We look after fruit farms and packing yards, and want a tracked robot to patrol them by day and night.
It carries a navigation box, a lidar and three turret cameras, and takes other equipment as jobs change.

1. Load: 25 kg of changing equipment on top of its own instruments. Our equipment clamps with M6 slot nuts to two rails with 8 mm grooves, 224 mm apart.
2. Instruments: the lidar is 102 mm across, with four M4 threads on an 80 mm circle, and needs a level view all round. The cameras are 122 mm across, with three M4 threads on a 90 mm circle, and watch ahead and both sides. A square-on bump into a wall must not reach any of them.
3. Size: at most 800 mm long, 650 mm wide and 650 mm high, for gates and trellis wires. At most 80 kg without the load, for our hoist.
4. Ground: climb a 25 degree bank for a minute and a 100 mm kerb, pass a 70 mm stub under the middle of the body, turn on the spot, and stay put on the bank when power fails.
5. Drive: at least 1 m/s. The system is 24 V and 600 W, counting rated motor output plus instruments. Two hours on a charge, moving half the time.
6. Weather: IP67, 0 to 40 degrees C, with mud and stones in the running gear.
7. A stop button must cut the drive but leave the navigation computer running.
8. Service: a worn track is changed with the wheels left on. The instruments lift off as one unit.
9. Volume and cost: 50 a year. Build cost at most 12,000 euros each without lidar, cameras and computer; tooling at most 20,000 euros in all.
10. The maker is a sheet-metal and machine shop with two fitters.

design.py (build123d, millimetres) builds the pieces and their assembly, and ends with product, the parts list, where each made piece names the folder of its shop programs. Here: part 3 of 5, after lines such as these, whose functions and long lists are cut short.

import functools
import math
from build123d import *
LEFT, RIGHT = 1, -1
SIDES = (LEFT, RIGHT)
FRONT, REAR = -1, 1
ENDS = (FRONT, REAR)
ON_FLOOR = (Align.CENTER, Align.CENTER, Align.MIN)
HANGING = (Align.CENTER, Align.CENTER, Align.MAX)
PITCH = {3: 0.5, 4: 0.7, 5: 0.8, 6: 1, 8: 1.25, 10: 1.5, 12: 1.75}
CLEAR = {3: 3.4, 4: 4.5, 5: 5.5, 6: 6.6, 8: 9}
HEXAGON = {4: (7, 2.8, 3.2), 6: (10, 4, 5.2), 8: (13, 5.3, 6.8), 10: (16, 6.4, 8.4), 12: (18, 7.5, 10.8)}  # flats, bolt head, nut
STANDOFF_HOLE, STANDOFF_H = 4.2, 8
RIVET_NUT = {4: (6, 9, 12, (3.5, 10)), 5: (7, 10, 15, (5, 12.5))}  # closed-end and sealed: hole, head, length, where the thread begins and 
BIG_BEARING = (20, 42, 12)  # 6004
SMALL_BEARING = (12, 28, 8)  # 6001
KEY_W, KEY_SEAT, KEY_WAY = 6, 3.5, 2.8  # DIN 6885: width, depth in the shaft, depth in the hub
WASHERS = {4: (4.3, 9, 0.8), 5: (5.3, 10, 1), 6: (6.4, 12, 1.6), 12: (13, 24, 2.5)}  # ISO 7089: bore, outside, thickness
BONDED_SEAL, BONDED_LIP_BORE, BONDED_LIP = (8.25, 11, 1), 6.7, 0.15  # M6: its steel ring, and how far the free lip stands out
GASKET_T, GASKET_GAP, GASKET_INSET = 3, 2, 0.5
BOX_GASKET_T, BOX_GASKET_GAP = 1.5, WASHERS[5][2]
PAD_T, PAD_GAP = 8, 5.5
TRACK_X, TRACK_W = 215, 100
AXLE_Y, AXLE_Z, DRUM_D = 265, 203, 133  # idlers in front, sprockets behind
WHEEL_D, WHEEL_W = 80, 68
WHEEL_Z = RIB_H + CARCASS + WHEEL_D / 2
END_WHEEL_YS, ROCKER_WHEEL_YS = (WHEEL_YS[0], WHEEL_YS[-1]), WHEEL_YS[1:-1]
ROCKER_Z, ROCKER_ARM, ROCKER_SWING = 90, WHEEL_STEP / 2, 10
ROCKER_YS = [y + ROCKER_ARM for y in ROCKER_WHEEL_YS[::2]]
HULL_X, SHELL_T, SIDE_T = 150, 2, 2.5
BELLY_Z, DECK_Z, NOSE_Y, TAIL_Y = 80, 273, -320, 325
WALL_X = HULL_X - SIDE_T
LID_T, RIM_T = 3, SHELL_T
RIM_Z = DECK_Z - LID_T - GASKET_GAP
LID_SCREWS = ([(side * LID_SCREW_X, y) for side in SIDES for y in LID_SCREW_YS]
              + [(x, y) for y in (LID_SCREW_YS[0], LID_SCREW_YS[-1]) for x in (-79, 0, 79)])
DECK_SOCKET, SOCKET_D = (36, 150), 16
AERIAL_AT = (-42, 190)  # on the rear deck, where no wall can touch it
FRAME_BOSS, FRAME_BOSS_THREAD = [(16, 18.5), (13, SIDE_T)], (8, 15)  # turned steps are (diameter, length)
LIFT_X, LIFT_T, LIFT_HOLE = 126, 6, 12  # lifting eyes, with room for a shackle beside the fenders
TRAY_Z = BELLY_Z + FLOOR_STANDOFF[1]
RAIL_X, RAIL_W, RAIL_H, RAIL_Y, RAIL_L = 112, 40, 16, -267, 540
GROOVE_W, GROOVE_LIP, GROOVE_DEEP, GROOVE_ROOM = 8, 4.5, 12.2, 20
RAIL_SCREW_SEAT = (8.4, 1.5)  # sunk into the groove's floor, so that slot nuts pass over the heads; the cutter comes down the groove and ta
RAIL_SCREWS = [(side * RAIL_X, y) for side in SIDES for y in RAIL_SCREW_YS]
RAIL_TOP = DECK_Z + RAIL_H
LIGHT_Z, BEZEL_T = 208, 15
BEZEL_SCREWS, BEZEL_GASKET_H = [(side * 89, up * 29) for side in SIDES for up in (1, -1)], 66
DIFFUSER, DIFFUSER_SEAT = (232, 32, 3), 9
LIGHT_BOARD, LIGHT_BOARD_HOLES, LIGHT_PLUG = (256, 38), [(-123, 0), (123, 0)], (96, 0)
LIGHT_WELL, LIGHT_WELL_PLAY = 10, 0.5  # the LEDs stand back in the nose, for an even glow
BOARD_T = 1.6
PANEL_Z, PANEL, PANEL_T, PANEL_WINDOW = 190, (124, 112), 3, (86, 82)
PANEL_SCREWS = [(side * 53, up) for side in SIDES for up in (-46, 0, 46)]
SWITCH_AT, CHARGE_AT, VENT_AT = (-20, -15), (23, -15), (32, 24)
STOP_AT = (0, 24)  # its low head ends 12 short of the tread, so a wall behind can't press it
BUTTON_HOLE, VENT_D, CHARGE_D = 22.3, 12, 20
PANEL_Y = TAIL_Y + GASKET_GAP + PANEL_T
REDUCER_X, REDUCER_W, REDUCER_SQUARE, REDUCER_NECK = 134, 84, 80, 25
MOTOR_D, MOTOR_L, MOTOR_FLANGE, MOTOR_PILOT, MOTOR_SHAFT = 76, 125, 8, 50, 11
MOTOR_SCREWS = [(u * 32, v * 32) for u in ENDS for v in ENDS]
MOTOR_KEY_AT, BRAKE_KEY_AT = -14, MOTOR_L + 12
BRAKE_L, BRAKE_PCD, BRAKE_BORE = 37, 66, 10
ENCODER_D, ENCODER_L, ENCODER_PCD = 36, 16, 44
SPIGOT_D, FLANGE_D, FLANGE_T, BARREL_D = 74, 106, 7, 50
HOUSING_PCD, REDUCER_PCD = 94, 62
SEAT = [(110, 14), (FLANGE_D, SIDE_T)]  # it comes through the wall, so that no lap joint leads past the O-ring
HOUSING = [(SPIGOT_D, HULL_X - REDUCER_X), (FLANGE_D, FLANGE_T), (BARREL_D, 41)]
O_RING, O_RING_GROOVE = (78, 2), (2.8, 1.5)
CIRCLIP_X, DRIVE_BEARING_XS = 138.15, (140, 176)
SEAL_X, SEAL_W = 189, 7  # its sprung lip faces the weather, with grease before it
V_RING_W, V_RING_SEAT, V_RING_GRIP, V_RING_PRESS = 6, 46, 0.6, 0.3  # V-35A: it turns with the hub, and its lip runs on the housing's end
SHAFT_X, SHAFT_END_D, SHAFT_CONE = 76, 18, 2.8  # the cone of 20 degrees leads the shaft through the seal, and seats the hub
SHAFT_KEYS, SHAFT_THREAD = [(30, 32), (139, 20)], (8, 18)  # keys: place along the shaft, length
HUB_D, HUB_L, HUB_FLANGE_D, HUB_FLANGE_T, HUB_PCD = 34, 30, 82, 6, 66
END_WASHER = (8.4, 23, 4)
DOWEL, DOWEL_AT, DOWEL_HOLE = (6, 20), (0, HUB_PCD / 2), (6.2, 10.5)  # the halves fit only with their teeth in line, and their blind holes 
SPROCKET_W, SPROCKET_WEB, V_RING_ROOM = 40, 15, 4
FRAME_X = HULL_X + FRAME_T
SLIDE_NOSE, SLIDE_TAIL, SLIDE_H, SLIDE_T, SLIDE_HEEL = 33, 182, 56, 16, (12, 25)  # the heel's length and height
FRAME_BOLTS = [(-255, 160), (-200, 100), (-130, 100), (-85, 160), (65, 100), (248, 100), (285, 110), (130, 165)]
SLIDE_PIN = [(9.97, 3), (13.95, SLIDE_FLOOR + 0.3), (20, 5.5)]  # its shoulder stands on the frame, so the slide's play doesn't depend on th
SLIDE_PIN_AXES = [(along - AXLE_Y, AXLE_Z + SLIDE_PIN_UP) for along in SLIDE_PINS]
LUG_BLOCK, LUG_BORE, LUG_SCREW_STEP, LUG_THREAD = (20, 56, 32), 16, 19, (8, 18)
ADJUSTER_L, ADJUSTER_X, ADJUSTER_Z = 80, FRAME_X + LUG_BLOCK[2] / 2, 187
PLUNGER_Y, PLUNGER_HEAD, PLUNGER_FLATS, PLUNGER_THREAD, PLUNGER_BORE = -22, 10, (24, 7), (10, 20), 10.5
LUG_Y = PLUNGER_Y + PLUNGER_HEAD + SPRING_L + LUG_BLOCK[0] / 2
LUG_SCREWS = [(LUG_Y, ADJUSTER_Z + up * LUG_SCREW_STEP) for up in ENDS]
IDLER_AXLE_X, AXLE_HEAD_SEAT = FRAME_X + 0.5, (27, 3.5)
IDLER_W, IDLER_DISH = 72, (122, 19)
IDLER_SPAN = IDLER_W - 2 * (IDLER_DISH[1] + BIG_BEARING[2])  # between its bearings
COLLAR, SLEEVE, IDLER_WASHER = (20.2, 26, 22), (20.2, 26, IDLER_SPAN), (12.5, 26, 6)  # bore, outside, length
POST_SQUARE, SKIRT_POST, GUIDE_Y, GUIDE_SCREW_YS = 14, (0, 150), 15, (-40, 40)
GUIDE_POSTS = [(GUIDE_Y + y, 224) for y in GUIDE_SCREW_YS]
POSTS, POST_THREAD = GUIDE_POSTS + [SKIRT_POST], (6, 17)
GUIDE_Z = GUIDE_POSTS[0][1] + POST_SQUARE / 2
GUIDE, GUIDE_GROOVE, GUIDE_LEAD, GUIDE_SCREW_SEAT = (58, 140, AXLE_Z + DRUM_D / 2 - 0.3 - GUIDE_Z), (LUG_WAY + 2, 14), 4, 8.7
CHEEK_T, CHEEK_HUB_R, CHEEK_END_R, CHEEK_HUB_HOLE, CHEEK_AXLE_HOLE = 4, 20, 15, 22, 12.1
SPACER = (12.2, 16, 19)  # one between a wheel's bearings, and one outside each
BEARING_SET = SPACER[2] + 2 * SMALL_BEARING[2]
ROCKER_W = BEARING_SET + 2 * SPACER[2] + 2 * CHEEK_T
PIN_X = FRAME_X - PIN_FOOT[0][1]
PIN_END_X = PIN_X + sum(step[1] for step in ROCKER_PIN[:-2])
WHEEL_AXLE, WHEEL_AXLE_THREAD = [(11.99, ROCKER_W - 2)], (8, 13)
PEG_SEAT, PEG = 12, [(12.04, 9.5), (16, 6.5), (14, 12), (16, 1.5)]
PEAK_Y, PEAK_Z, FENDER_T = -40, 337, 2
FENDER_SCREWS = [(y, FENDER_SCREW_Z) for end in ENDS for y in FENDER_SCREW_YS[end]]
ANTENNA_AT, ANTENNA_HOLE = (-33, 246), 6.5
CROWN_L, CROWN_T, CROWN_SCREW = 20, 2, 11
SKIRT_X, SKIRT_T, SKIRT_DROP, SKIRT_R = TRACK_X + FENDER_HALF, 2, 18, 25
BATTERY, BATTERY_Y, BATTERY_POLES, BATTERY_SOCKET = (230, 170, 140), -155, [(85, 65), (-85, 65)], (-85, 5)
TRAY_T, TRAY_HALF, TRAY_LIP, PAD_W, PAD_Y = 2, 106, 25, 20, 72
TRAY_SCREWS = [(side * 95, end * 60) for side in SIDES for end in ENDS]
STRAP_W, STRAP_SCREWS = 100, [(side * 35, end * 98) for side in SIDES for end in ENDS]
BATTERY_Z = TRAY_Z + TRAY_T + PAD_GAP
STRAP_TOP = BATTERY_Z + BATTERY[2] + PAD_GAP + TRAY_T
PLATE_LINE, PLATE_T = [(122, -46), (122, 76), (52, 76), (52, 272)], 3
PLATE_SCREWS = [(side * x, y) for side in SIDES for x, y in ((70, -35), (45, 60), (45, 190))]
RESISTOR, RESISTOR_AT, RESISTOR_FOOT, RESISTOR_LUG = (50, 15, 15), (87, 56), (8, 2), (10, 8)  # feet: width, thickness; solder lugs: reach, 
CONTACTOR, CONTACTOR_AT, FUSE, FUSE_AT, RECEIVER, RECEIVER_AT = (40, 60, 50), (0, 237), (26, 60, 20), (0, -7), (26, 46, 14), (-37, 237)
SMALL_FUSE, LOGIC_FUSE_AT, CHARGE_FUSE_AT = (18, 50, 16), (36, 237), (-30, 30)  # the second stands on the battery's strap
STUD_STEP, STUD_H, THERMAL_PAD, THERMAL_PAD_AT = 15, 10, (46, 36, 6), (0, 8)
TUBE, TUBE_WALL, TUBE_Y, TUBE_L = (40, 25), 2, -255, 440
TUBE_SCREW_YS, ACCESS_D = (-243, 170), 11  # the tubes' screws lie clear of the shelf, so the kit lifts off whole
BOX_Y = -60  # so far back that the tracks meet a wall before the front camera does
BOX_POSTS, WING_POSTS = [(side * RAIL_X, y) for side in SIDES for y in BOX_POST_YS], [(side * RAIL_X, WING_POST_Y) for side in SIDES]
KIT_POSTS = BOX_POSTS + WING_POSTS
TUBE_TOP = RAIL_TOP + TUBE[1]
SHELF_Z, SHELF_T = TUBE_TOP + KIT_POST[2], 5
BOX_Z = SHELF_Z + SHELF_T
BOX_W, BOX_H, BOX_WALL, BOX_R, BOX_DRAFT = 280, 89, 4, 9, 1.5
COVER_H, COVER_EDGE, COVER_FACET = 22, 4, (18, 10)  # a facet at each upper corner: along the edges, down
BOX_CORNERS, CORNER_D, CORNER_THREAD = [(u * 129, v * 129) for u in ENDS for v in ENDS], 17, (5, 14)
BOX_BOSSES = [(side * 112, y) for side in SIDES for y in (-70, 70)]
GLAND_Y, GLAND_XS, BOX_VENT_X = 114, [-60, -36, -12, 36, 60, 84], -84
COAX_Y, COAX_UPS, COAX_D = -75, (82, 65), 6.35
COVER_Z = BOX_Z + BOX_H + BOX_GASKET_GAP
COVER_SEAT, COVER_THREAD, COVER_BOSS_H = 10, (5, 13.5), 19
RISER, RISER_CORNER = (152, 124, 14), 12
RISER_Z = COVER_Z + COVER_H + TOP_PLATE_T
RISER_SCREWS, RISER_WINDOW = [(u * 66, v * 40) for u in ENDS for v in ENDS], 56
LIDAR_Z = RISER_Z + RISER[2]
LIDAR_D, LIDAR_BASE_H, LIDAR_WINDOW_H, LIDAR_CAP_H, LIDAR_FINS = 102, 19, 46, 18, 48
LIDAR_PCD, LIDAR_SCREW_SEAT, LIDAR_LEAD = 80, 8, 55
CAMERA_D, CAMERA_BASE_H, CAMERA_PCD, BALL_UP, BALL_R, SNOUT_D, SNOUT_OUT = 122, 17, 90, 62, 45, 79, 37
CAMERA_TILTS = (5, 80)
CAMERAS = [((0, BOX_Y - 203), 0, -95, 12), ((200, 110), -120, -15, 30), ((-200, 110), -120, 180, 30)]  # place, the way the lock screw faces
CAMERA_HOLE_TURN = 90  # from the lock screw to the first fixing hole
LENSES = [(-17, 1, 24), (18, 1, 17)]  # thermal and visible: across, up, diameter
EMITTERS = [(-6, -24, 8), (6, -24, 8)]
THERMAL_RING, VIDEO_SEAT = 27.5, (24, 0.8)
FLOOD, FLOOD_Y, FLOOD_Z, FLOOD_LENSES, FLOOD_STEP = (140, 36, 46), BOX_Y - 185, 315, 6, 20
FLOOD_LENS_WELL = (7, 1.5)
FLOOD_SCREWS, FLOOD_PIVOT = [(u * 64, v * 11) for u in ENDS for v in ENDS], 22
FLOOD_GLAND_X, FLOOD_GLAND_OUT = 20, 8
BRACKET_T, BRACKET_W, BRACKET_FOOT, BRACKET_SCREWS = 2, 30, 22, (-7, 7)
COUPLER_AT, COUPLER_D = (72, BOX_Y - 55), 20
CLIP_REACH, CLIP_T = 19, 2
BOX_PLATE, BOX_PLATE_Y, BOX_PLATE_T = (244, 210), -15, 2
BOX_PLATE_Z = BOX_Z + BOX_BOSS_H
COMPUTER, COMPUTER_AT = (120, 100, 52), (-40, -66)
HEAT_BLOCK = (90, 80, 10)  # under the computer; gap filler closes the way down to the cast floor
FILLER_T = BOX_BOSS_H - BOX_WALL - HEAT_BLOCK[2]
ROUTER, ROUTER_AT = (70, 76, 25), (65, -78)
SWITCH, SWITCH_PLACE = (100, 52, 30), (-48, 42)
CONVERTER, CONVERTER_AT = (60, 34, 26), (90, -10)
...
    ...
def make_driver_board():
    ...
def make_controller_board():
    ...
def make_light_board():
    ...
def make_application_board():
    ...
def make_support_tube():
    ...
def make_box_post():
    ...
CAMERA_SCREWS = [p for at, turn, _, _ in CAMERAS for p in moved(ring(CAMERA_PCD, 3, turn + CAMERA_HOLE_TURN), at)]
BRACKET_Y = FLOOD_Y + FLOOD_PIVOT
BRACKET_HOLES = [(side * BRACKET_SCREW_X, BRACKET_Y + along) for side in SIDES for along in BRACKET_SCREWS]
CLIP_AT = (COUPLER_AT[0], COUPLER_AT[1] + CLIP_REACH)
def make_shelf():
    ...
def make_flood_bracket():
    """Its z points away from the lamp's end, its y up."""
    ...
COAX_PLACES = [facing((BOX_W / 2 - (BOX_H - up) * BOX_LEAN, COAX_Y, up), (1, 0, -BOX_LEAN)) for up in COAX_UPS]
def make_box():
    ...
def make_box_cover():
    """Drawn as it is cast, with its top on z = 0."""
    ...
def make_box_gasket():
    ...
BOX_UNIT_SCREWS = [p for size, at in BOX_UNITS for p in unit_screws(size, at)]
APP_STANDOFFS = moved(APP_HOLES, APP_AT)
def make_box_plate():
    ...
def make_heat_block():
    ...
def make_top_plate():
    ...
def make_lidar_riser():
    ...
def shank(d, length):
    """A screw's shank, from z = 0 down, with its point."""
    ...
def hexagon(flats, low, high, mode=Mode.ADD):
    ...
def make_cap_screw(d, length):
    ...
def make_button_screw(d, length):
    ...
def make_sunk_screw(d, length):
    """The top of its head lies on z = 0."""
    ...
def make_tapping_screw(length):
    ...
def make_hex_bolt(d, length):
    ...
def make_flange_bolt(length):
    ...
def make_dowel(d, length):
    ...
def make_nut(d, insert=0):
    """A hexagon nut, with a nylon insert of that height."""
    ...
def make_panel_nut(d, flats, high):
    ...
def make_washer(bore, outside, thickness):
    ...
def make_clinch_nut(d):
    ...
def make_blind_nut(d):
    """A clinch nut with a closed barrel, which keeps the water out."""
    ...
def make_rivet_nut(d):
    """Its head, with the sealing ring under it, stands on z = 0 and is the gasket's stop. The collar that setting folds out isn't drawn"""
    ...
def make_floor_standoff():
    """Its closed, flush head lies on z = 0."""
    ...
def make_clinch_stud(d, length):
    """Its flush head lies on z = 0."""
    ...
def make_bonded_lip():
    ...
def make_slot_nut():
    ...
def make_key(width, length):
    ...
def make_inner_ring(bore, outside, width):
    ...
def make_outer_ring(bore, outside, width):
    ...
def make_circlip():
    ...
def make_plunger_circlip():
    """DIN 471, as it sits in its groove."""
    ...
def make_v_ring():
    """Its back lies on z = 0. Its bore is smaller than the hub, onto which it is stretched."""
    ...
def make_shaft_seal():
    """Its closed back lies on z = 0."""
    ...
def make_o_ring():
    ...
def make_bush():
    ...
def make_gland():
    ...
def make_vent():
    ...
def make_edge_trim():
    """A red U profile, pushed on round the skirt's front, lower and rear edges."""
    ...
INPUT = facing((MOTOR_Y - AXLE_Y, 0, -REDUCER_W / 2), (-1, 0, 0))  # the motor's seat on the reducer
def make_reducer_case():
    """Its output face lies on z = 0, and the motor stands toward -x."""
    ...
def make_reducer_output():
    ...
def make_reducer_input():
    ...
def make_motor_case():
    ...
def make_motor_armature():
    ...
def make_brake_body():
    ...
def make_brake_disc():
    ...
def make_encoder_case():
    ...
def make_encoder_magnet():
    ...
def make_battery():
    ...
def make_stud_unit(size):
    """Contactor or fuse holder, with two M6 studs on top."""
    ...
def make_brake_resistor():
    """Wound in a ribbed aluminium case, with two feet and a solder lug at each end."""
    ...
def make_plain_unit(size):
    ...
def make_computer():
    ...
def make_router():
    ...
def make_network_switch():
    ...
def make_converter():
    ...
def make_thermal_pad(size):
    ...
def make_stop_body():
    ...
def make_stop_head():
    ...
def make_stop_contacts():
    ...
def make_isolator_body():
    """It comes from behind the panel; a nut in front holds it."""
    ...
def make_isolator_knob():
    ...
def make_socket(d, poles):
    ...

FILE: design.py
def make_deck_plug():
    """Angled; its lead leaves toward -y."""
    with BuildPart() as plug:
        with Locations((0, 0, 4)):
            Cylinder(10.5, 12, align=ON_FLOOR)
            Cylinder(9, PLUG_UP + 4, align=ON_FLOOR)
        with Locations(facing((0, 0, PLUG_UP), (0, -1, 0))):
            Cylinder(7.5, PLUG_REACH, align=ON_FLOOR)
        Cylinder(SOCKET_D / 2, 13, align=ON_FLOOR, mode=Mode.SUBTRACT)
    return plug.part


def make_socket_cap():
    with BuildPart() as cap:
        with Locations((0, 0, 4)):
            Cylinder(CHARGE_D / 2 + 2, 11, align=ON_FLOOR)
        chamfer(cap.edges().group_by(Axis.Z)[-1], 1)
        Cylinder(CHARGE_D / 2, 13, align=ON_FLOOR, mode=Mode.SUBTRACT)
    return cap.part


def make_coax_socket():
    """An SMA bulkhead socket with the lead's plug on it."""
    with BuildPart() as socket:
        hexagon(8, 0, 2.5)
        hexagon(8, 5, 11)
        Cylinder(COAX_D / 2, 11, align=ON_FLOOR)
        Cylinder(2, COAX_OUT, align=ON_FLOOR)
        Cylinder(COAX_D / 2, COAX_IN, align=HANGING)
    return socket.part


def make_antenna():
    with BuildPart() as antenna:
        with BuildSketch(Plane.XZ):
            with BuildLine():
                Polyline((0, 85), (0, 0), (14, 0), (14, 3))
                RadiusArc((14, 3), (5.5, 20), 26)
                Line((5.5, 20), (2, 83))
                RadiusArc((2, 83), (0, 85), -2)
            make_face()
        revolve(axis=Axis.Z)
        shank(6, 11)
    return antenna.part


def make_stub_aerial():
    with BuildPart() as aerial:
        Cone(5, 4, 45, align=ON_FLOOR)
        fillet(aerial.edges().group_by(Axis.Z)[-1], 2)
        hexagon(12, 0, 4)
        Cylinder(COAX_D / 2, COAX_IN, align=HANGING)
    return aerial.part


def make_coupler():
    with BuildPart() as coupler:
        revolve(half_section([(0, 0), (0, COUPLER_L / 2), (5, COUPLER_L / 2), (8, 24), (8, 18), (COUPLER_D / 2, 18), (COUPLER_D / 2, 0)]), Axis.Z)
        mirror(about=Plane.XY)
    return coupler.part


def make_saddle():
    """A self-adhesive clip; the lead runs along x."""
    with BuildPart() as saddle:
        Box(19, 14, 2, align=ON_FLOOR)
        with BuildSketch(Plane.YZ):
            with Locations((0, SADDLE_UP / 2)):
                Rectangle(4, SADDLE_UP)
            with Locations((0, SADDLE_UP)):
                Circle(4.2)
                Circle(2.6, mode=Mode.SUBTRACT)
                Rectangle(2.4, 5, align=(Align.CENTER, Align.MIN), mode=Mode.SUBTRACT)
        extrude(amount=4, both=True)
    return saddle.part


def make_p_clip():
    """Its tab lies on z = 0 about the screw; the loop stands toward +y."""
    with BuildPart() as clip:
        with BuildSketch(Plane.YZ):
            with Locations((CLIP_REACH, COUPLER_D / 2 + 1)):
                Circle(COUPLER_D / 2 + 1)
            with Locations((CLIP_REACH / 2 - 3, CLIP_T / 2)):
                Rectangle(CLIP_REACH + 6, CLIP_T)
            holes([(CLIP_REACH, COUPLER_D / 2 + 1)], COUPLER_D)
        extrude(amount=6, both=True)
        Hole(CLEAR[4] / 2)
    return clip.part


# ---------------------------------------------------------------- bought sensors and flood lamp


def make_lidar_base():
    with BuildPart() as base:
        Cylinder(LIDAR_D / 2, LIDAR_BASE_H, align=ON_FLOOR)
        chamfer(base.edges().group_by(Axis.Z)[0], 1.5)
        with Locations((0, 0, LIDAR_BASE_H)):
            Cylinder(6, 30, align=ON_FLOOR)  # the rotor's spindle
        with Locations(Rot(0, 0, LIDAR_LEAD) * facing((0, 0, 9), (1, 0, 0))):
            Cylinder(5.5, LIDAR_SOCKET, align=ON_FLOOR)
        with Locations(*[under(x, y, 0) for x, y in ring(LIDAR_PCD, 4, 45)]):
            tapped(4, 8)
    return base.part


def make_lidar_window():
    return make_washer(LIDAR_D - 6, LIDAR_D - 1, LIDAR_WINDOW_H)


def make_lidar_cap():
    with BuildPart() as cap:
        Cylinder(LIDAR_D / 2, LIDAR_CAP_H, align=ON_FLOOR)
        fillet(cap.edges().group_by(Axis.Z)[-1], 3)
        with Locations((0, 0, LIDAR_CAP_H)):
            with PolarLocations(LIDAR_D / 2 - 5, LIDAR_FINS):
                Box(14, 2.6, 9, align=HANGING, mode=Mode.SUBTRACT)
    return cap.part


def make_lidar_rotor():
    with BuildPart() as rotor:
        Cylinder(44, 6, align=ON_FLOOR)
        Box(56, 56, LIDAR_WINDOW_H - 4, align=ON_FLOOR)
        with Locations(*[facing((end * 14, 0, 23), (0, -1, 0)) for end in ENDS]):
            Cylinder(12, 34, align=ON_FLOOR)  # sending and receiving lens
        Cylinder(6.05, 30, align=ON_FLOOR, mode=Mode.SUBTRACT)
    return rotor.part


def make_camera_base():
    with BuildPart() as base:
        Cone(CAMERA_D / 2, CAMERA_D / 2 - 0.7, CAMERA_BASE_H, align=ON_FLOOR)
        with Locations((0, 0, CAMERA_BASE_H)):
            Hole(CAMERA_D / 2 - 5, 5)
        with Locations(facing((CAMERA_D / 2, 0, 8), (1, 0, 0))):
            Hole(4.5, 5)  # for the lock screw
        with Locations(*[under(x, y, 0) for x, y in ring(CAMERA_PCD, 3, CAMERA_HOLE_TURN)]):
            tapped(4, 8)
    return base.part


def make_lock_screw():
    with BuildPart() as screw:
        Cylinder(4.5, 4, align=ON_FLOOR)
        hexagon(3, 2, 4, Mode.SUBTRACT)
    return screw.part


def make_camera_shroud():
    """About the ball's centre; it opens toward +x."""
    foot = CAMERA_BASE_H - BALL_UP
    with BuildPart() as shroud:
        with BuildSketch(Plane.XZ):
            with BuildLine():
                Polyline((0, BALL_R + 3), (0, foot - 4.9), (CAMERA_D / 2 - 5.1, foot - 4.9), (CAMERA_D / 2 - 5.1, foot + 0.1), (CAMERA_D / 2 - 2, foot + 0.1))
                dome = CenterArc((0, 0), BALL_R + 3, 20, 70)
                TangentArc(dome @ 0, (CAMERA_D / 2 - 2, foot + 0.1), tangent=-(dome % 0))
            make_face()
        revolve(axis=Axis.Z)
        Sphere(BALL_R + 0.15, rotation=(0, 0, 180), mode=Mode.SUBTRACT)
        with BuildSketch(Plane.XZ):
            Polygon((0, 0), *(polar(120, tilt) for tilt in CAMERA_TILTS), align=None)
        extrude(amount=SNOUT_D / 2 + 1.5, both=True, mode=Mode.SUBTRACT)
        with Locations(*[Rot(0, 90 - tilt, 0) for tilt in CAMERA_TILTS]):
            Cylinder(SNOUT_D / 2 + 1.4, 80, align=ON_FLOOR, mode=Mode.SUBTRACT)
        with Locations(facing((CAMERA_D / 2 - 2, 0, foot + 3.5), (1, 0, 0))):
            Hole(1.3, 3)  # microphone
    return shroud.part


def make_camera_ball():
    """It looks along z."""
    with BuildPart() as ball:
        with BuildSketch(Plane.XZ):
            with BuildLine():
                waist = (SNOUT_D / 2, math.sqrt(BALL_R**2 - SNOUT_D**2 / 4))
                ThreePointArc((0, -BALL_R), (BALL_R, 0), waist)
                Polyline(waist, (SNOUT_D / 2, SNOUT_OUT), (SNOUT_D / 2 - 3, SNOUT_OUT), (SNOUT_D / 2 - 3, SNOUT_OUT - 4), (0, SNOUT_OUT - 4), (0, -BALL_R))
            make_face()
        revolve(axis=Axis.Z)
    return ball.part


def make_camera_face():
    with BuildPart() as face:
        Cylinder(SNOUT_D / 2 - 3, 3, align=ON_FLOOR)
        with BuildSketch(Plane.XY.offset(3)) as mask:  # a raised rim round both lenses
            with Locations(*[(math.copysign(17, x), y) for x, y, _ in LENSES]):
                Circle(17.5)
            fillet(mask.vertices().filter_by(lambda v: abs(v.X) < 1), 30)
            offset(amount=-1.8, mode=Mode.SUBTRACT)
            with Locations((0, EMITTERS[0][1])):
                SlotOverall(29, 15)
                SlotOverall(26, 12, mode=Mode.SUBTRACT)
            with Locations(LENSES[0][:2]):  # a ring round the thermal lens
                Circle(THERMAL_RING / 2)
        extrude(amount=1.2)
        with Locations((*LENSES[1][:2], 3)):
            Hole(VIDEO_SEAT[0] / 2, VIDEO_SEAT[1])
        for x, y, d in LENSES + EMITTERS:
            with Locations((x, y, 3)):
                Hole(d / 2, 2)
    return face.part


def make_lens(d, high=2):
    with BuildPart() as lens:
        Cylinder(d / 2, high, align=ON_FLOOR)
        chamfer(lens.edges().group_by(Axis.Z)[-1], high / 3)
    return lens.part


def make_flood_lens():
    """The LED lies under a well in its middle."""
    with BuildPart() as lens:
        add(make_lens(FLOOD_STEP - 3, 3))
        with Locations((0, 0, 3)):
            Hole(FLOOD_LENS_WELL[0] / 2, FLOOD_LENS_WELL[1])
    return lens.part


FLOOD_LENS_XS = [(k - (FLOOD_LENSES - 1) / 2) * FLOOD_STEP for k in range(FLOOD_LENSES)]

def make_flood_body():
    """Its face lies on z = 0, with the cooling fins behind."""
    with BuildPart() as body:
        with BuildSketch():
            RectangleRounded(*FLOOD[:2], 4)
        extrude(amount=-FLOOD[2])
        with BuildSketch():
            RectangleRounded(FLOOD[0] - 6, FLOOD[1] - 8, 2)
        extrude(amount=-3, mode=Mode.SUBTRACT)
        with Locations((0, 0, -FLOOD[2])):
            with GridLocations(8, 0, 16, 1):
                Box(4.5, FLOOD[1], 12, align=ON_FLOOR, mode=Mode.SUBTRACT)
        with Locations((FLOOD_GLAND_X, 0, -FLOOD[2] - FLOOD_GLAND_OUT)):
            Cylinder(6.5, FLOOD_GLAND_OUT + 12, align=ON_FLOOR)  # the lead's gland
        with Locations(*[facing((side * FLOOD[0] / 2, 0, -FLOOD_PIVOT), (side, 0, 0)) for side in SIDES]):
            tapped(5, 10)
    return body.part


def make_flood_face():
    with BuildPart() as face:
        with BuildSketch():
            RectangleRounded(FLOOD[0] - 6, FLOOD[1] - 8, 2)
            holes([(x, 0) for x in FLOOD_LENS_XS], FLOOD_STEP - 3)
        extrude(amount=2)
    return face.part


# ---------------------------------------------------------------- places

GASKET_SQUEEZE = GASKET_T - GASKET_GAP
LIGHT = facing((0, NOSE_Y - GASKET_GAP, LIGHT_Z), (0, -1, 0))
PANEL_FACE = facing((0, PANEL_Y, PANEL_Z), (0, 1, 0), (-1, 0, 0))
REDUCERS = [outward(side, REDUCER_X, AXLE_Y, AXLE_Z) for side in SIDES]
MOTORS = [reducer * INPUT for reducer in REDUCERS]
BRAKES = [motor * Pos(0, 0, MOTOR_L) for motor in MOTORS]
ENCODERS = [brake * Pos(0, 0, BRAKE_L) for brake in BRAKES]
SHAFTS = [outward(side, SHAFT_X, AXLE_Y, AXLE_Z) for side in SIDES]
ROCKERS = [(side, y) for side in SIDES for y in ROCKER_YS]
ROCKER_WHEELS, END_WHEELS = ([(side, y) for side in SIDES for y in ys] for ys in (ROCKER_WHEEL_YS, END_WHEEL_YS))
WHEELS = ROCKER_WHEELS + END_WHEELS
IDLER_X, WHEEL_X, ROCKER_X, SET_X = (TRACK_X - width / 2 for width in (IDLER_W, WHEEL_W, ROCKER_W, BEARING_SET))
COLLAR_XS = (FRAME_X + SLIDE_T, IDLER_X + IDLER_W - IDLER_DISH[1])
SPACER_XS = (SET_X - SPACER[2], SET_X + SMALL_BEARING[2], SET_X + BEARING_SET)
IDLER_BEARINGS = [outward(side, x, -AXLE_Y, AXLE_Z) for side in SIDES for x in (IDLER_X + IDLER_DISH[1], TRACK_X + IDLER_SPAN / 2)]
DRIVE_BEARINGS = [outward(side, x, AXLE_Y, AXLE_Z) for side in SIDES for x in DRIVE_BEARING_XS]
WHEEL_BEARINGS = [outward(side, x, y, WHEEL_Z) for side, y in WHEELS for x in (SET_X, TRACK_X + SPACER[2] / 2)]
PEAKS = {side: Pos(side * TRACK_X, PEAK_Y, PEAK_Z) for side in SIDES}
FENDERS = [(side, end) for side in SIDES for end in ENDS]
ANTENNAS = [PEAKS[side] * on_slope(FRONT, side * ANTENNA_AT[0], ANTENNA_AT[1]) for side in SIDES]
TRAY = Pos(0, BATTERY_Y, TRAY_Z)
STRAP = Pos(0, BATTERY_Y, STRAP_TOP)
EQUIPMENT = Pos(0, 0, TRAY_Z)
STOP = PANEL_FACE * Pos(*STOP_AT)
BOX = Pos(0, BOX_Y, BOX_Z)
BOX_DECK = Pos(0, BOX_Y, BOX_PLATE_Z + BOX_PLATE_T)
LIDAR = Pos(0, BOX_Y, LIDAR_Z)
CAMERA_BASES = [Pos(*at, BOX_Z) * Rot(0, 0, turn) for at, turn, _, _ in CAMERAS]
SHROUDS = [Pos(*at, BOX_Z + BALL_UP) * Rot(0, 0, pan) for at, _, pan, _ in CAMERAS]
BALLS = [shroud * Rot(0, 90 - camera[3], 0) * Rot(0, 0, 90) for shroud, camera in zip(SHROUDS, CAMERAS)]
FLOOD_FACE = facing((0, FLOOD_Y, FLOOD_Z), (0, -1, 0))
SADDLES = [*(inward(LEFT, WALL_X, y, LIGHT_LEAD_Z) for y in LIGHT_SADDLE_YS),
           *(Pos(side * RAIL_X, y, TUBE_TOP) for side in SIDES for y in (COAX_CROSS_Y, CAMERAS[1][0][1]))]


def placed(piece, places):
    return [place * piece for place in places]


def upon(frame, points, z=0, turn=Pos()):
    return [frame * Pos(x, y, z) * turn for x, y in points]


def both_sides(x, points, way=outward):
    return [way(side, x, y, z) for side in SIDES for y, z in points]


def round_axle(pcd, count, start):
    return moved(ring(pcd, count, start), (AXLE_Y, AXLE_Z))


def on_adjuster(y, way=REAR):
    """A place on the axis of each side's tension screw."""
    return [facing((side * ADJUSTER_X, y, ADJUSTER_Z), (0, way, 0), (0, 0, 1)) for side in SIDES]


def key_on(shaft, diameter, depth, along):
    return shaft * facing((diameter / 2 - depth, 0, along), (1, 0, 0), (0, 0, 1))


if __name__ == "__main__":
    sprocket_axis, idler_axis = [(AXLE_Y, AXLE_Z)], [(-AXLE_Y, AXLE_Z)]
    assembly = Compound(children=[
        Pos() * make_hull_shell(),  # Hull shell-1
        *placed(make_hull_side(), [Pos(side * (HULL_X - SIDE_T / 2), 0, 0) for side in SIDES]),  # Hull side
        Pos(0, 0, RIM_Z - RIM_T) * make_deck_rim(),  # Deck rim-1
        *placed(make_drive_seat(), both_sides(WALL_X - SEAT[0][1], sprocket_axis)),  # Drive seat
        *placed(make_frame_boss(), both_sides(WALL_X - FRAME_BOSS[0][1], FRAME_BOLTS)),  # Frame boss
        *placed(make_front_lifting_eye(), [Pos(side * LIFT_X, 0, 0) for side in SIDES]),  # Front lifting eye
        *placed(make_rear_lifting_eye(), [Pos(side * LIFT_X, 0, 0) for side in SIDES]),  # Rear lifting eye
        *placed(make_blind_nut(5), both_sides(WALL_X, FENDER_SCREWS, inward)),  # Fender nut
        *placed(make_rivet_nut(5), upon(Pos(), LID_SCREWS, RIM_Z) + upon(PANEL_FACE, PANEL_SCREWS, TAIL_Y - PANEL_Y)),  # Panel nut
        *placed(make_rivet_nut(4), upon(LIGHT, BEZEL_SCREWS, -GASKET_GAP)),  # Bezel nut
        *placed(make_floor_standoff(), upon(Pos(), FLOOR_STANDOFFS, BELLY_Z)),  # Floor standoff
        Pos(0, 0, RIM_Z - GASKET_SQUEEZE / 2) * make_deck_gasket(),  # Deck gasket-1
        Pos(0, 0, DECK_Z - LID_T) * make_deck_lid(),  # Deck lid-1
        *placed(make_button_screw(5, 16), upon(Pos(), LID_SCREWS, DECK_Z)),  # Lid screw
        *placed(make_blind_nut(4), upon(Pos(), RAIL_SCREWS, DECK_Z - LID_T, OVER)),  # Lid nut
        *placed(make_rail(), [Pos(side * RAIL_X, RAIL_Y, DECK_Z) for side in SIDES]),  # Rail
        *placed(make_button_screw(4, 10), upon(Pos(), RAIL_SCREWS, RAIL_TOP - GROOVE_DEEP - RAIL_SCREW_SEAT[1])),  # Rail screw
        *placed(make_rail_cap(), [facing((side * RAIL_X, RAIL_Y + (end == REAR) * RAIL_L, DECK_Z + RAIL_H / 2), (0, end, 0)) for end in ENDS for side in SIDES]),  # Rail cap
        Pos(*DECK_SOCKET, DECK_Z) * make_socket(SOCKET_D, 4),  # Socket-1
        under(*DECK_SOCKET, DECK_Z - LID_T) * make_panel_nut(SOCKET_D, 19, 3),  # Socket nut-1
        Pos(*DECK_SOCKET, DECK_Z) * make_deck_plug(),  # Deck plug-1
        STOP * make_stop_body(),  # Stop button body-1
        STOP * make_stop_head(),  # Stop button head-1
        STOP * make_stop_contacts(),  # Stop button contacts-1
        STOP * under(0, 0, -PANEL_T) * make_washer(22, 29, 6),  # Stop button nut-1
        Pos(*AERIAL_AT, DECK_Z) * make_stub_aerial(),  # Receiver aerial-1

        LIGHT * make_bezel(),  # Bezel-1
        LIGHT * Pos(0, 0, -GASKET_GAP) * make_bezel_gasket(),  # Bezel gasket-1
        LIGHT * Pos(0, 0, DIFFUSER_SEAT - DIFFUSER[2]) * make_diffuser(),  # Diffuser-1
        LIGHT * Pos(0, 0, -LIGHT_WELL - BOARD_T) * make_light_board(),  # Light board-1
        *placed(make_tapping_screw(9.5), upon(LIGHT, LIGHT_BOARD_HOLES, -LIGHT_WELL - BOARD_T, OVER)),  # Light board screw
        *placed(make_button_screw(4, 25), upon(LIGHT, BEZEL_SCREWS, BEZEL_T)),  # Bezel screw

        PANEL_FACE * Pos(0, 0, -PANEL_T) * make_rear_panel(),  # Rear panel-1
        PANEL_FACE * Pos(0, 0, TAIL_Y - PANEL_Y - GASKET_SQUEEZE / 2) * make_panel_gasket(),  # Panel gasket-1
        *placed(make_button_screw(5, 16), upon(PANEL_FACE, PANEL_SCREWS)),  # Panel screw
        PANEL_FACE * Pos(*SWITCH_AT) * make_isolator_body(),  # Main switch body-1
        PANEL_FACE * Pos(*SWITCH_AT) * make_isolator_knob(),  # Main switch knob-1
        PANEL_FACE * Pos(*SWITCH_AT) * make_panel_nut(22, 27, 5),  # Main switch nut-1
        PANEL_FACE * Pos(*CHARGE_AT) * make_socket(CHARGE_D, 2),  # Charge socket-1
        PANEL_FACE * under(*CHARGE_AT, -PANEL_T) * make_panel_nut(CHARGE_D, 24, 3),  # Charge socket nut-1
        PANEL_FACE * Pos(*CHARGE_AT) * make_socket_cap(),  # Socket cap-1
        *placed(make_vent(), [PANEL_FACE * Pos(*VENT_AT), BOX * under(BOX_VENT_X, GLAND_Y, 0)]),  # Vent
        PANEL_FACE * Pos(*VENT_AT, -PANEL_T) * OVER * make_panel_nut(VENT_D, 15, 3),  # Vent nut-1

        *placed(make_bearing_housing(), REDUCERS),  # Bearing housing
        *placed(make_o_ring(), both_sides(HULL_X + O_RING_GROOVE[1] / 2, sprocket_axis)),  # Housing O-ring
        *placed(make_cap_screw(6, 16), both_sides(HULL_X + FLANGE_T, round_axle(HOUSING_PCD, 6, 30))),  # Housing screw
        *placed(make_shaft_seal(), both_sides(SEAL_X, sprocket_axis)),  # Shaft seal
        *placed(make_circlip(), both_sides(CIRCLIP_X, sprocket_axis)),  # Circlip
        *placed(make_inner_ring(*BIG_BEARING), DRIVE_BEARINGS),  # Drive bearing inner
        *placed(make_outer_ring(*BIG_BEARING), DRIVE_BEARINGS),  # Drive bearing outer
        *placed(make_output_shaft(), SHAFTS),  # Output shaft
        *placed(make_key(KEY_W, SHAFT_KEYS[0][1]), [key_on(shaft, SHAFT_END_D, KEY_SEAT, SHAFT_KEYS[0][0]) for shaft in SHAFTS]),  # Reducer key
        *placed(make_key(KEY_W, SHAFT_KEYS[1][1]), [key_on(shaft, SHAFT_END_D, KEY_SEAT, SHAFT_KEYS[1][0]) for shaft in SHAFTS]),  # Hub key
        *placed(make_reducer_case(), REDUCERS),  # Reducer case
        *placed(make_reducer_output(), both_sides(REDUCER_X - REDUCER_W, sprocket_axis)),  # Reducer output
        *placed(make_reducer_input(), MOTORS),  # Reducer input
        *placed(make_washer(*BONDED_SEAL), both_sides(HULL_X + FLANGE_T, round_axle(REDUCER_PCD, 4, 45))),  # Bonded seal ring
        *placed(make_bonded_lip(), both_sides(HULL_X + FLANGE_T, round_axle(REDUCER_PCD, 4, 45))),  # Bonded seal lip
        *placed(make_cap_screw(6, 35), both_sides(HULL_X + FLANGE_T + BONDED_SEAL[2], round_axle(REDUCER_PCD, 4, 45))),  # Reducer screw
        *placed(make_motor_case(), MOTORS),  # Motor case
        *placed(make_motor_armature(), MOTORS),  # Motor armature
        *placed(make_key(4, 16), [key_on(motor, MOTOR_SHAFT, 2.5, MOTOR_KEY_AT) for motor in MOTORS]),  # Motor key
        *placed(make_cap_screw(5, 16), [place for motor in MOTORS for place in upon(motor, MOTOR_SCREWS, MOTOR_FLANGE)]),  # Motor screw
        *placed(make_brake_body(), BRAKES),  # Brake body
        *placed(make_brake_disc(), BRAKES),  # Brake disc
        *placed(make_key(3, 10), [key_on(motor, BRAKE_BORE, 1.8, BRAKE_KEY_AT) for motor in MOTORS]),  # Brake key
        *placed(make_cap_screw(4, 45), [place for brake in BRAKES for place in upon(brake, ring(BRAKE_PCD, 3), BRAKE_L)]),  # Brake screw
        *placed(make_encoder_case(), ENCODERS),  # Encoder case
        *placed(make_encoder_magnet(), [encoder * Pos(0, 0, 2) for encoder in ENCODERS]),  # Encoder magnet
        *placed(make_cap_screw(3, 8), [place for encoder in ENCODERS for place in upon(encoder, ring(ENCODER_PCD, 2, 90), 3)]),  # Encoder screw
        *placed(make_sprocket_hub(), both_sides(TRACK_X - HUB_L / 2, sprocket_axis)),  # Sprocket hub
        *placed(make_sprocket_half(), [facing((side * TRACK_X, AXLE_Y, AXLE_Z), (side * way, 0, 0), (0, way, 0)) for side in SIDES for way in ENDS]),  # Sprocket half
        *placed(make_dowel(*DOWEL), [place * Pos(*DOWEL_AT) for place in both_sides(TRACK_X - DOWEL[1] / 2, sprocket_axis)]),  # Sprocket dowel
        *placed(make_v_ring(), both_sides(REDUCER_X + length_of(HOUSING) + V_RING_W, sprocket_axis, inward)),  # V-ring
        *placed(make_washer(*WASHERS[6]), [way(side, x, y, z) for side in SIDES for way, x in ((inward, TRACK_X - SPROCKET_WEB), (outward, TRACK_X + SPROCKET_WEB)) for y, z in round_axle(HUB_PCD, 4, 45)]),  # Sprocket washer
        *placed(make_cap_screw(6, 45), both_sides(TRACK_X + SPROCKET_WEB + WASHERS[6][2], round_axle(HUB_PCD, 4, 45))),  # Sprocket screw
        *placed(make_nut(6, 1.8), both_sides(TRACK_X - SPROCKET_WEB - WASHERS[6][2], round_axle(HUB_PCD, 4, 45), inward)),  # Sprocket nut
        *placed(make_washer(*END_WASHER), both_sides(TRACK_X + HUB_L / 2, sprocket_axis)),  # End washer
        *placed(make_hex_bolt(8, 16), both_sides(TRACK_X + HUB_L / 2 + END_WASHER[2], sprocket_axis)),  # End bolt
        *placed(make_track(), [Pos(side * TRACK_X, 0, 0) for side in SIDES]),  # Track
        *placed(make_cord_ply(), [Pos(side * TRACK_X, 0, 0) for side in SIDES]),  # Cord ply

        Pos(LEFT * HULL_X, 0, 0) * make_left_track_frame(),  # Left track frame-1
        Pos(RIGHT * HULL_X, 0, 0) * make_right_track_frame(),  # Right track frame-1
        *placed(make_flange_bolt(20), both_sides(FRAME_X, FRAME_BOLTS)),  # Frame bolt
        *placed(make_rocker_pin(), both_sides(PIN_X, ROCKER_AXES)),  # Rocker pin
        *placed(make_stub_axle(), both_sides(PIN_X, STUB_AXES)),  # Stub axle
        *placed(make_sunk_screw(10, 20), both_sides(HULL_X, ROCKER_AXES + STUB_AXES, inward)),  # Pin screw
        *placed(make_stop_peg(), both_sides(FRAME_X - PEG[0][1], PEGS)),  # Stop peg
        *placed(make_stop_ring(), both_sides(FRAME_X + PEG[1][1], PEGS)),  # Stop ring
        *placed(make_frame_post(), both_sides(FRAME_X, POSTS)),  # Frame post
        *placed(make_sunk_screw(6, 25), both_sides(HULL_X, POSTS, inward)),  # Frame post screw
        *placed(make_track_guide(), [Pos(side * TRACK_X, GUIDE_Y, GUIDE_Z) for side in SIDES]),  # Track guide
        *placed(make_cap_screw(5, 25), [Pos(side * TRACK_X, y, GUIDE_Z + GUIDE[2] - GUIDE_GROOVE[1] - GUIDE_SCREW_SEAT) for side in SIDES for y, _ in GUIDE_POSTS]),  # Guide screw
        outward(LEFT, FRAME_X, -AXLE_Y, AXLE_Z) * make_left_idler_slide(),  # Left idler slide-1
        outward(RIGHT, FRAME_X, -AXLE_Y, AXLE_Z) * make_right_idler_slide(),  # Right idler slide-1
        *placed(make_slide_pin(), both_sides(FRAME_X - SLIDE_PIN[0][1], SLIDE_PIN_AXES)),  # Slide pin
        *placed(make_sunk_screw(6, 16), both_sides(HULL_X, SLIDE_PIN_AXES, inward)),  # Slide pin screw
        *placed(make_tension_lug(), both_sides(FRAME_X, [(LUG_Y, ADJUSTER_Z)])),  # Tension lug
        *placed(make_sunk_screw(8, 25), both_sides(HULL_X, LUG_SCREWS, inward)),  # Lug screw
        *placed(make_recoil_plunger(), on_adjuster(PLUNGER_Y)),  # Recoil plunger
        *placed(make_recoil_spring(), on_adjuster(PLUNGER_Y + PLUNGER_HEAD)),  # Recoil spring
        *placed(make_plunger_circlip(), on_adjuster(LUG_Y + LUG_BLOCK[0] / 2)),  # Plunger circlip
        *placed(make_hex_bolt(10, ADJUSTER_L), on_adjuster(SLIDE_TAIL - AXLE_Y + HEXAGON[10][1], FRONT)),  # Tension screw
        *placed(make_nut(10), on_adjuster(PLUNGER_Y, FRONT)),  # Tension locknut
        *placed(make_idler_axle(), both_sides(IDLER_AXLE_X, idler_axis)),  # Idler axle
        *placed(make_idler_collar(), [outward(side, x, -AXLE_Y, AXLE_Z) for side in SIDES for x in COLLAR_XS]),  # Idler collar
        *placed(make_idler_sleeve(), both_sides(TRACK_X - IDLER_SPAN / 2, idler_axis)),  # Idler sleeve
        *placed(make_inner_ring(*BIG_BEARING), IDLER_BEARINGS),  # Idler bearing inner
        *placed(make_outer_ring(*BIG_BEARING), IDLER_BEARINGS),  # Idler bearing outer
        *placed(make_idler(), both_sides(IDLER_X, idler_axis)),  # Idler
        *placed(make_idler_washer(), both_sides(COLLAR_XS[1] + COLLAR[2], idler_axis)),  # Idler washer
        *placed(make_nut(12, 3.6), both_sides(COLLAR_XS[1] + COLLAR[2] + IDLER_WASHER[2], idler_axis)),  # Idler nut
        *placed(make_rocker_cheek(), [facing((side * (TRACK_X + way * (ROCKER_W - CHEEK_T) / 2), y, ROCKER_Z), (1, 0, 0)) for side, y in ROCKERS for way in ENDS]),  # Rocker cheek
        *placed(make_rocker_hub(), both_sides(ROCKER_X, ROCKER_AXES)),  # Rocker hub
        *placed(make_bush(), [way(side, x, y, ROCKER_Z) for side, y in ROCKERS for way, x in ((inward, ROCKER_X), (outward, ROCKER_X + ROCKER_W))]),  # Rocker bush
        *placed(make_washer(*WASHERS[12]), both_sides(PIN_END_X, ROCKER_AXES)),  # Rocker washer
        *placed(make_nut(12, 3.6), both_sides(PIN_END_X + WASHERS[12][2], ROCKER_AXES)),  # Rocker nut
        *placed(make_road_wheel(), [outward(side, WHEEL_X, y, WHEEL_Z) for side, y in WHEELS]),  # Road wheel
        *placed(make_wheel_axle(), [outward(side, TRACK_X - length_of(WHEEL_AXLE) / 2, y, WHEEL_Z) for side, y in ROCKER_WHEELS]),  # Wheel axle
        *placed(make_wheel_spacer(), [outward(side, x, y, WHEEL_Z) for wheels, xs in ((ROCKER_WHEELS, SPACER_XS), (END_WHEELS, SPACER_XS[1:])) for side, y in wheels for x in xs]),  # Wheel spacer
        *placed(make_inner_ring(*SMALL_BEARING), WHEEL_BEARINGS),  # Wheel bearing inner
        *placed(make_outer_ring(*SMALL_BEARING), WHEEL_BEARINGS),  # Wheel bearing outer
        *placed(make_flange_bolt(12), [way(side, x, y, WHEEL_Z) for side, y in ROCKER_WHEELS for way, x in ((inward, ROCKER_X), (outward, ROCKER_X + ROCKER_W))] + both_sides(SPACER_XS[2] + SPACER[2], STUB_AXES)),  # Axle bolt

        PEAKS[LEFT] * make_left_front_fender(),  # Left front fender-1
        PEAKS[LEFT] * make_left_rear_fender(),  # Left rear fender-1
        PEAKS[RIGHT] * make_right_front_fender(),  # Right front fender-1
        PEAKS[RIGHT] * make_right_rear_fender(),  # Right rear fender-1
        *placed(make_button_screw(5, 10), both_sides(HULL_X + FENDER_T, FENDER_SCREWS)),  # Fender screw
        *placed(make_fender_cap(), [PEAKS[side] * fender_end(end) for side, end in FENDERS]),  # Fender cap
        *placed(make_tapping_screw(9.5), [PEAKS[side] * fender_end(end) * place for side, end in FENDERS for place in CAP_SCREWS]),  # Fender cap screw
        *placed(make_fender_insert(), [PEAKS[side] * on_slope(FRONT, up=-FENDER_T) for side in SIDES]),  # Fender insert
        *placed(make_fender_crown(), PEAKS.values()),  # Fender crown
        *placed(make_button_screw(4, 8), [PEAKS[side] * on_slope(end, 0, CROWN_SCREW, CROWN_T) for side, end in FENDERS]),  # Crown screw
        *placed(make_clinch_nut(4), [PEAKS[side] * on_slope(end, 0, CROWN_SCREW, -FENDER_T) * OVER for side, end in FENDERS]),  # Crown nut
        *placed(make_clinch_nut(4), both_sides(SKIRT_X - FENDER_T, LIP_HOLES, inward)),  # Lip nut
        *placed(make_skirt(), [Pos(side * (SKIRT_X + SKIRT_T / 2), 0, 0) for side in SIDES]),  # Skirt
        *placed(make_edge_trim(), [Pos(side * (SKIRT_X + SKIRT_T / 2), 0, 0) for side in SIDES]),  # Edge trim
        *placed(make_button_screw(4, 8), both_sides(SKIRT_X + SKIRT_T, LIP_HOLES)),  # Lip screw
        *placed(make_button_screw(6, 12), both_sides(SKIRT_X + SKIRT_T, POSTS)),  # Skirt screw
        *placed(make_antenna(), ANTENNAS),  # Antenna
        *placed(make_nut(6, 1.8), [antenna * Pos(0, 0, -FENDER_T) * OVER for antenna in ANTENNAS]),  # Antenna nut

        TRAY * make_battery_tray(),  # Battery tray-1
        *placed(make_clinch_nut(5), upon(TRAY, STRAP_SCREWS, 0, OVER)),  # Tray nut
        *placed(make_button_screw(5, 8), upon(TRAY, TRAY_SCREWS, TRAY_T) + upon(EQUIPMENT, PLATE_SCREWS, PLATE_T)),  # Floor screw
        *placed(make_battery_pad(), [Pos(0, BATTERY_Y + end * PAD_Y, z) for z in (BATTERY_Z - PAD_GAP, BATTERY_Z + BATTERY[2] + PAD_GAP - PAD_T) for end in ENDS]),  # Battery pad
        Pos(0, BATTERY_Y, BATTERY_Z) * make_battery(),  # Battery-1
        TRAY * Pos(0, 0, TRAY_T) * make_battery_strap(),  # Battery strap-1
        *placed(make_button_screw(5, 10), upon(TRAY, STRAP_SCREWS, 2 * TRAY_T)),  # Strap screw
        EQUIPMENT * make_equipment_plate(),  # Equipment plate-1
        *placed(make_washer(3, STANDOFF_HOLE, STANDOFF_H), upon(EQUIPMENT, BASE_STANDOFFS) + upon(BOX_DECK, APP_STANDOFFS, -BOX_PLATE_T)),  # Standoff
        *placed(make_button_screw(3, 6), upon(EQUIPMENT, BASE_STANDOFFS, STANDOFF_H + BOARD_T) + upon(BOX_DECK, APP_STANDOFFS, STANDOFF_H + BOARD_T - BOX_PLATE_T)),  # Board screw
        *placed(make_button_screw(4, 8), upon(EQUIPMENT, BASE_UNIT_SCREWS, 0, OVER) + upon(STRAP, unit_screws(SMALL_FUSE, CHARGE_FUSE_AT), -TRAY_T, OVER) + upon(BOX_DECK, BOX_UNIT_SCREWS, -BOX_PLATE_T, OVER)),  # Unit screw
        *placed(make_thermal_pad(THERMAL_PAD), [EQUIPMENT * place * Pos(*THERMAL_PAD_AT, PLATE_T) for place in DRIVER_PLACES]),  # Thermal pad
        *placed(make_driver_board(), [EQUIPMENT * place * Pos(0, 0, STANDOFF_H) for place in DRIVER_PLACES]),  # Driver board
        EQUIPMENT * CONTROLLER_PLACE * Pos(0, 0, STANDOFF_H) * make_controller_board(),  # Controller board-1
        *placed(make_brake_resistor(), upon(EQUIPMENT, RESISTOR_PLACES, PLATE_T)),  # Brake resistor
        *placed(make_clinch_nut(3), upon(EQUIPMENT, RESISTOR_SCREWS, 0, OVER)),  # Resistor nut
        *placed(make_cap_screw(3, 8), upon(EQUIPMENT, RESISTOR_SCREWS, PLATE_T + RESISTOR_FOOT[1])),  # Resistor screw
        EQUIPMENT * Pos(*CONTACTOR_AT, PLATE_T) * make_stud_unit(CONTACTOR),  # Contactor-1
        EQUIPMENT * Pos(*FUSE_AT, PLATE_T) * make_stud_unit(FUSE),  # Main fuse-1
        EQUIPMENT * Pos(*LOGIC_FUSE_AT, PLATE_T) * make_plain_unit(SMALL_FUSE),  # Logic fuse-1
        STRAP * Pos(*CHARGE_FUSE_AT) * make_plain_unit(SMALL_FUSE),  # Charge fuse-1
        EQUIPMENT * Pos(*RECEIVER_AT, PLATE_T) * make_plain_unit(RECEIVER),  # Receiver-1

        *placed(make_slot_nut(), [Pos(side * RAIL_X, y, RAIL_TOP - GROOVE_LIP) * Rot(0, 0, 90) for y in TUBE_SCREW_YS for side in SIDES]),  # Slot nut
        *placed(make_support_tube(), [Pos(side * RAIL_X, TUBE_Y, RAIL_TOP + TUBE[1] / 2) for side in SIDES]),  # Support tube
        *placed(make_cap_screw(6, 12), [Pos(side * RAIL_X, y, RAIL_TOP + TUBE_WALL) for side in SIDES for y in TUBE_SCREW_YS]),  # Tube screw
        *placed(make_box_post(), upon(Pos(), KIT_POSTS, TUBE_TOP)),  # Box post
        *placed(make_cap_screw(6, 40), upon(Pos(), KIT_POSTS, TUBE_TOP - TUBE_WALL, OVER)),  # Post screw
        Pos(0, 0, SHELF_Z) * make_shelf(),  # Shelf-1
        *placed(make_nut(6, 1.8), upon(Pos(), WING_POSTS, BOX_Z)),  # Post nut
        BOX * make_box(),  # Box-1
        *placed(make_gland(), [BOX * under(x, GLAND_Y, 0) for x in GLAND_XS]),  # Gland
        *placed(make_coax_socket(), [BOX * place for place in COAX_PLACES]),  # Coax socket
        *placed(make_panel_nut(COAX_D, 8, 2), [BOX * place * Pos(0, 0, -BOX_WALL) * OVER for place in COAX_PLACES] + [under(*AERIAL_AT, DECK_Z - LID_T)]),  # Coax nut
        BOX * Pos(*COMPUTER_AT, BOX_WALL) * make_thermal_pad((*HEAT_BLOCK[:2], FILLER_T)),  # Gap filler-1
        BOX * Pos(*COMPUTER_AT, BOX_WALL + FILLER_T) * make_heat_block(),  # Heat block-1
        BOX_DECK * Pos(0, 0, -BOX_PLATE_T) * make_box_plate(),  # Box plate-1
        *placed(make_button_screw(4, 8), upon(BOX_DECK, BOX_BOSSES)),  # Box plate screw
        BOX_DECK * Pos(*COMPUTER_AT) * make_computer(),  # Computer-1
        BOX_DECK * Pos(*ROUTER_AT) * make_router(),  # Router-1
        BOX_DECK * Pos(*SWITCH_PLACE) * make_network_switch(),  # Network switch-1
        BOX_DECK * Pos(*CONVERTER_AT) * make_converter(),  # Converter-1
        BOX_DECK * Pos(*IMU_AT) * make_plain_unit(IMU),  # Inertial sensor-1
        BOX_DECK * Pos(*APP_AT, STANDOFF_H - BOX_PLATE_T) * make_application_board(),  # Application board-1
        BOX * Pos(0, 0, BOX_H - (BOX_GASKET_T - BOX_GASKET_GAP) / 2) * make_box_gasket(),  # Box gasket-1
        *placed(make_washer(*WASHERS[5]), upon(BOX, BOX_CORNERS, BOX_H)),  # Cover spacer
        Pos(0, BOX_Y, COVER_Z + COVER_H) * OVER * make_box_cover(),  # Box cover-1
        *placed(make_cap_screw(5, 25), upon(Pos(0, BOX_Y, COVER_Z), BOX_CORNERS, COVER_H - COVER_SEAT)),  # Cover screw
        Pos(0, BOX_Y, COVER_Z + COVER_H) * make_top_plate(),  # Top plate-1
        Pos(0, BOX_Y, RISER_Z) * make_lidar_riser(),  # Lidar riser-1
        *placed(make_cap_screw(5, 30), upon(LIDAR, RISER_SCREWS)),  # Riser screw
        *placed(make_cap_screw(4, 12), upon(LIDAR, ring(LIDAR_PCD, 4, 45), LIDAR_SCREW_SEAT - RISER[2], OVER)),  # Lidar screw
        LIDAR * make_lidar_base(),  # Lidar base-1
        LIDAR * Pos(0, 0, LIDAR_BASE_H) * make_lidar_window(),  # Lidar window-1
        LIDAR * Pos(0, 0, LIDAR_BASE_H + LIDAR_WINDOW_H) * make_lidar_cap(),  # Lidar cap-1
        LIDAR * Pos(0, 0, LIDAR_BASE_H + 0.2) * make_lidar_rotor(),  # Lidar rotor-1
        *placed(make_camera_base(), CAMERA_BASES),  # Camera base
        *placed(make_lock_screw(), [base * facing((CAMERA_D / 2 - 5, 0, 8), (1, 0, 0)) for base in CAMERA_BASES]),  # Camera lock
        *placed(make_camera_shroud(), SHROUDS),  # Camera shroud
        *placed(make_camera_ball(), BALLS),  # Camera ball
        *placed(make_camera_face(), [ball * Pos(0, 0, SNOUT_OUT - 4) for ball in BALLS]),  # Camera face
        *placed(make_lens(LENSES[0][2]), [ball * Pos(*LENSES[0][:2], SNOUT_OUT - 3) for ball in BALLS]),  # Thermal lens
        *placed(make_lens(LENSES[1][2]), [ball * Pos(*LENSES[1][:2], SNOUT_OUT - 3) for ball in BALLS]),  # Video lens
        *placed(make_lens(EMITTERS[0][2]), [ball * Pos(x, y, SNOUT_OUT - 3) for ball in BALLS for x, y, _ in EMITTERS]),  # Camera emitter
        *placed(make_cap_screw(4, 12), upon(Pos(), CAMERA_SCREWS, SHELF_Z, OVER)),  # Camera screw
        FLOOD_FACE * make_flood_body(),  # Flood lamp body-1
        FLOOD_FACE * Pos(0, 0, -3) * make_flood_face(),  # Flood lamp face-1
        *placed(make_flood_lens(), upon(FLOOD_FACE, [(x, 0) for x in FLOOD_LENS_XS], -3)),  # Flood lamp lens
        *placed(make_lens(4, 1.5), upon(FLOOD_FACE, FLOOD_SCREWS, -1)),  # Flood lamp stud
        *placed(make_flood_bracket(), [facing((side * FLOOD[0] / 2, BRACKET_Y, FLOOD_Z), (side, 0, 0), (0, side, 0)) for side in SIDES]),  # Flood bracket
        *placed(make_cap_screw(5, 10), both_sides(FLOOD[0] / 2 + BRACKET_T, [(BRACKET_Y, FLOOD_Z)])),  # Pivot screw
        *placed(make_clinch_nut(4), upon(Pos(), BRACKET_HOLES, SHELF_Z - BRACKET_T, OVER)),  # Bracket nut
        *placed(make_button_screw(4, 10), upon(Pos(), BRACKET_HOLES, BOX_Z)),  # Bracket screw
        facing((*COUPLER_AT, SHELF_Z - 1 - COUPLER_D / 2), (1, 0, 0)) * make_coupler(),  # Lead coupler-1
        under(*CLIP_AT, SHELF_Z) * make_p_clip(),  # Coupler clip-1
        under(*CLIP_AT, BOX_Z) * make_clinch_stud(4, 15),  # Clip stud-1
        under(*CLIP_AT, SHELF_Z - CLIP_T) * make_washer(*WASHERS[4]),  # Clip washer-1
        under(*CLIP_AT, SHELF_Z - CLIP_T - WASHERS[4][2]) * make_nut(4, 1.8),  # Clip nut-1
        *placed(make_saddle(), SADDLES),  # Lead clip
    ])

    # ------------------------------------------------------------ pieces

    WHITE, BLACK, GREY = "#e8eaee paint", "black paint", "#d3d9dd paint"
    STEEL, SHEET_ALU, BAR_ALU = "mild steel S235", "aluminium 5052-H32", "aluminium 6061-T6"
    BRIGHT = "stainless steel"  # the screws on the outside

    def made(material, finish, *names):
        return {name: {"folder": name.lower().replace(" ", "_"), "material": material, "finish": finish} for name in names}

    def standard(size, *names, **more):
        return {name: {"bought": size, **more} for name in names}

    def unit(sold_as, **parts):
        """A bought unit; each part is (material, finish, grams, threads...)."""
        return {name.replace("_", " "): {"bought": sold_as, "material": material, "finish": finish, "grams": grams, **({"threads": threads} if threads else {})}
                for name, (material, finish, grams, *threads) in parts.items()}

    def thread(d, place, depth, male=False, pitch=None):
        """A thread that runs down the z of a place."""
        return {"male": male, "d": d, "pitch": pitch or PITCH[d], "from": list(place.position), "to": list((place * Pos(0, 0, -depth)).position)}

    def threads_under(points, d, depth):
        return [thread(d, under(x, y, 0), depth) for x, y in points]

    def cased(size, material, finish, grams):
        """A unit with two metal threads in its underside."""
        return material, finish, grams, *threads_under(unit_screws(size), *UNIT_THREAD)

    def nut_thread(d, high, pitch):
        return thread(d, Pos(0, 0, high), high, pitch=pitch)

    def rivet_thread(d):
        start, end = RIVET_NUT[d][3]
        return thread(d, Pos(0, 0, -start), end - start)

    pieces = {
        **made(STEEL, WHITE, "Hull shell", "Hull side", "Deck rim", "Drive seat", "Frame boss", "Front lifting eye", "Rear lifting eye"),
        **made("structural steel S355", BLACK, "Rocker cheek"),
        **made(SHEET_ALU, WHITE, "Deck lid", "Left front fender", "Left rear fender", "Right front fender", "Right rear fender", "Skirt"),
        **made(SHEET_ALU, BLACK, "Rear panel", "Flood bracket", "Top plate"),
        **made(BAR_ALU, BLACK, "Shelf"),
        **made(SHEET_ALU, "aluminium", "Battery tray", "Battery strap", "Equipment plate", "Box plate"),
        **made(BAR_ALU, "#70747a anodised", "Left track frame", "Right track frame", "Frame post", "Bearing housing", "Left idler slide", "Right idler slide", "Tension lug", "Rocker hub"),
        **made(BAR_ALU, "aluminium", "Heat block"),
        **made(BAR_ALU, "#15161a anodised", "Lidar riser", "Box post", "Idler", "Road wheel"),
        **made("aluminium 6063-T6", "aluminium", "Rail", "Support tube"),
        **made("aluminium A356", GREY, "Box", "Box cover"),
        **made("alloy steel 42CrMo4", "zinc steel", "Output shaft", "Idler axle", "Rocker pin", "Stub axle"),
        **made("steel C45", "zinc steel", "Sprocket hub", "Wheel axle"),
        **made("stainless steel 303", "stainless steel", "Idler collar", "Idler washer", "Idler sleeve", "Wheel spacer", "Stop peg", "Slide pin", "Recoil plunger"),
        **made("spring steel", "zinc steel", "Recoil spring"),
        **made("PA6", "black plastic", "Sprocket half"),
        **made("HDPE", "black plastic", "Track guide"),
        **made("PA12", "#17191d plastic", "Bezel", "Fender cap", "Fender crown", "Fender insert"),
        **made("acrylic", "white plastic", "Diffuser"),
        **made("rubber NR", "black rubber", "Track", "Stop ring"),
        **made("foam", "black foam", "Deck gasket", "Panel gasket", "Bezel gasket", "Box gasket", "Battery pad"),  # closed-cell EPDM sponge
        **made("FR4", "green", "Driver board", "Controller board", "Application board"),
        **made("FR4", "white", "Light board"),

        **standard("ISO7380 M3x6", "Board screw"),
        **standard("ISO7380 M4x8", "Unit screw", "Box plate screw"),
        **standard("ISO7380 M4x8", "Crown screw", "Lip screw", finish=BRIGHT),
        **standard("ISO7380 M4x10", "Bracket screw", "Rail screw", finish=BRIGHT),
        **standard("ISO7380 M4x25", "Bezel screw", finish=BRIGHT),
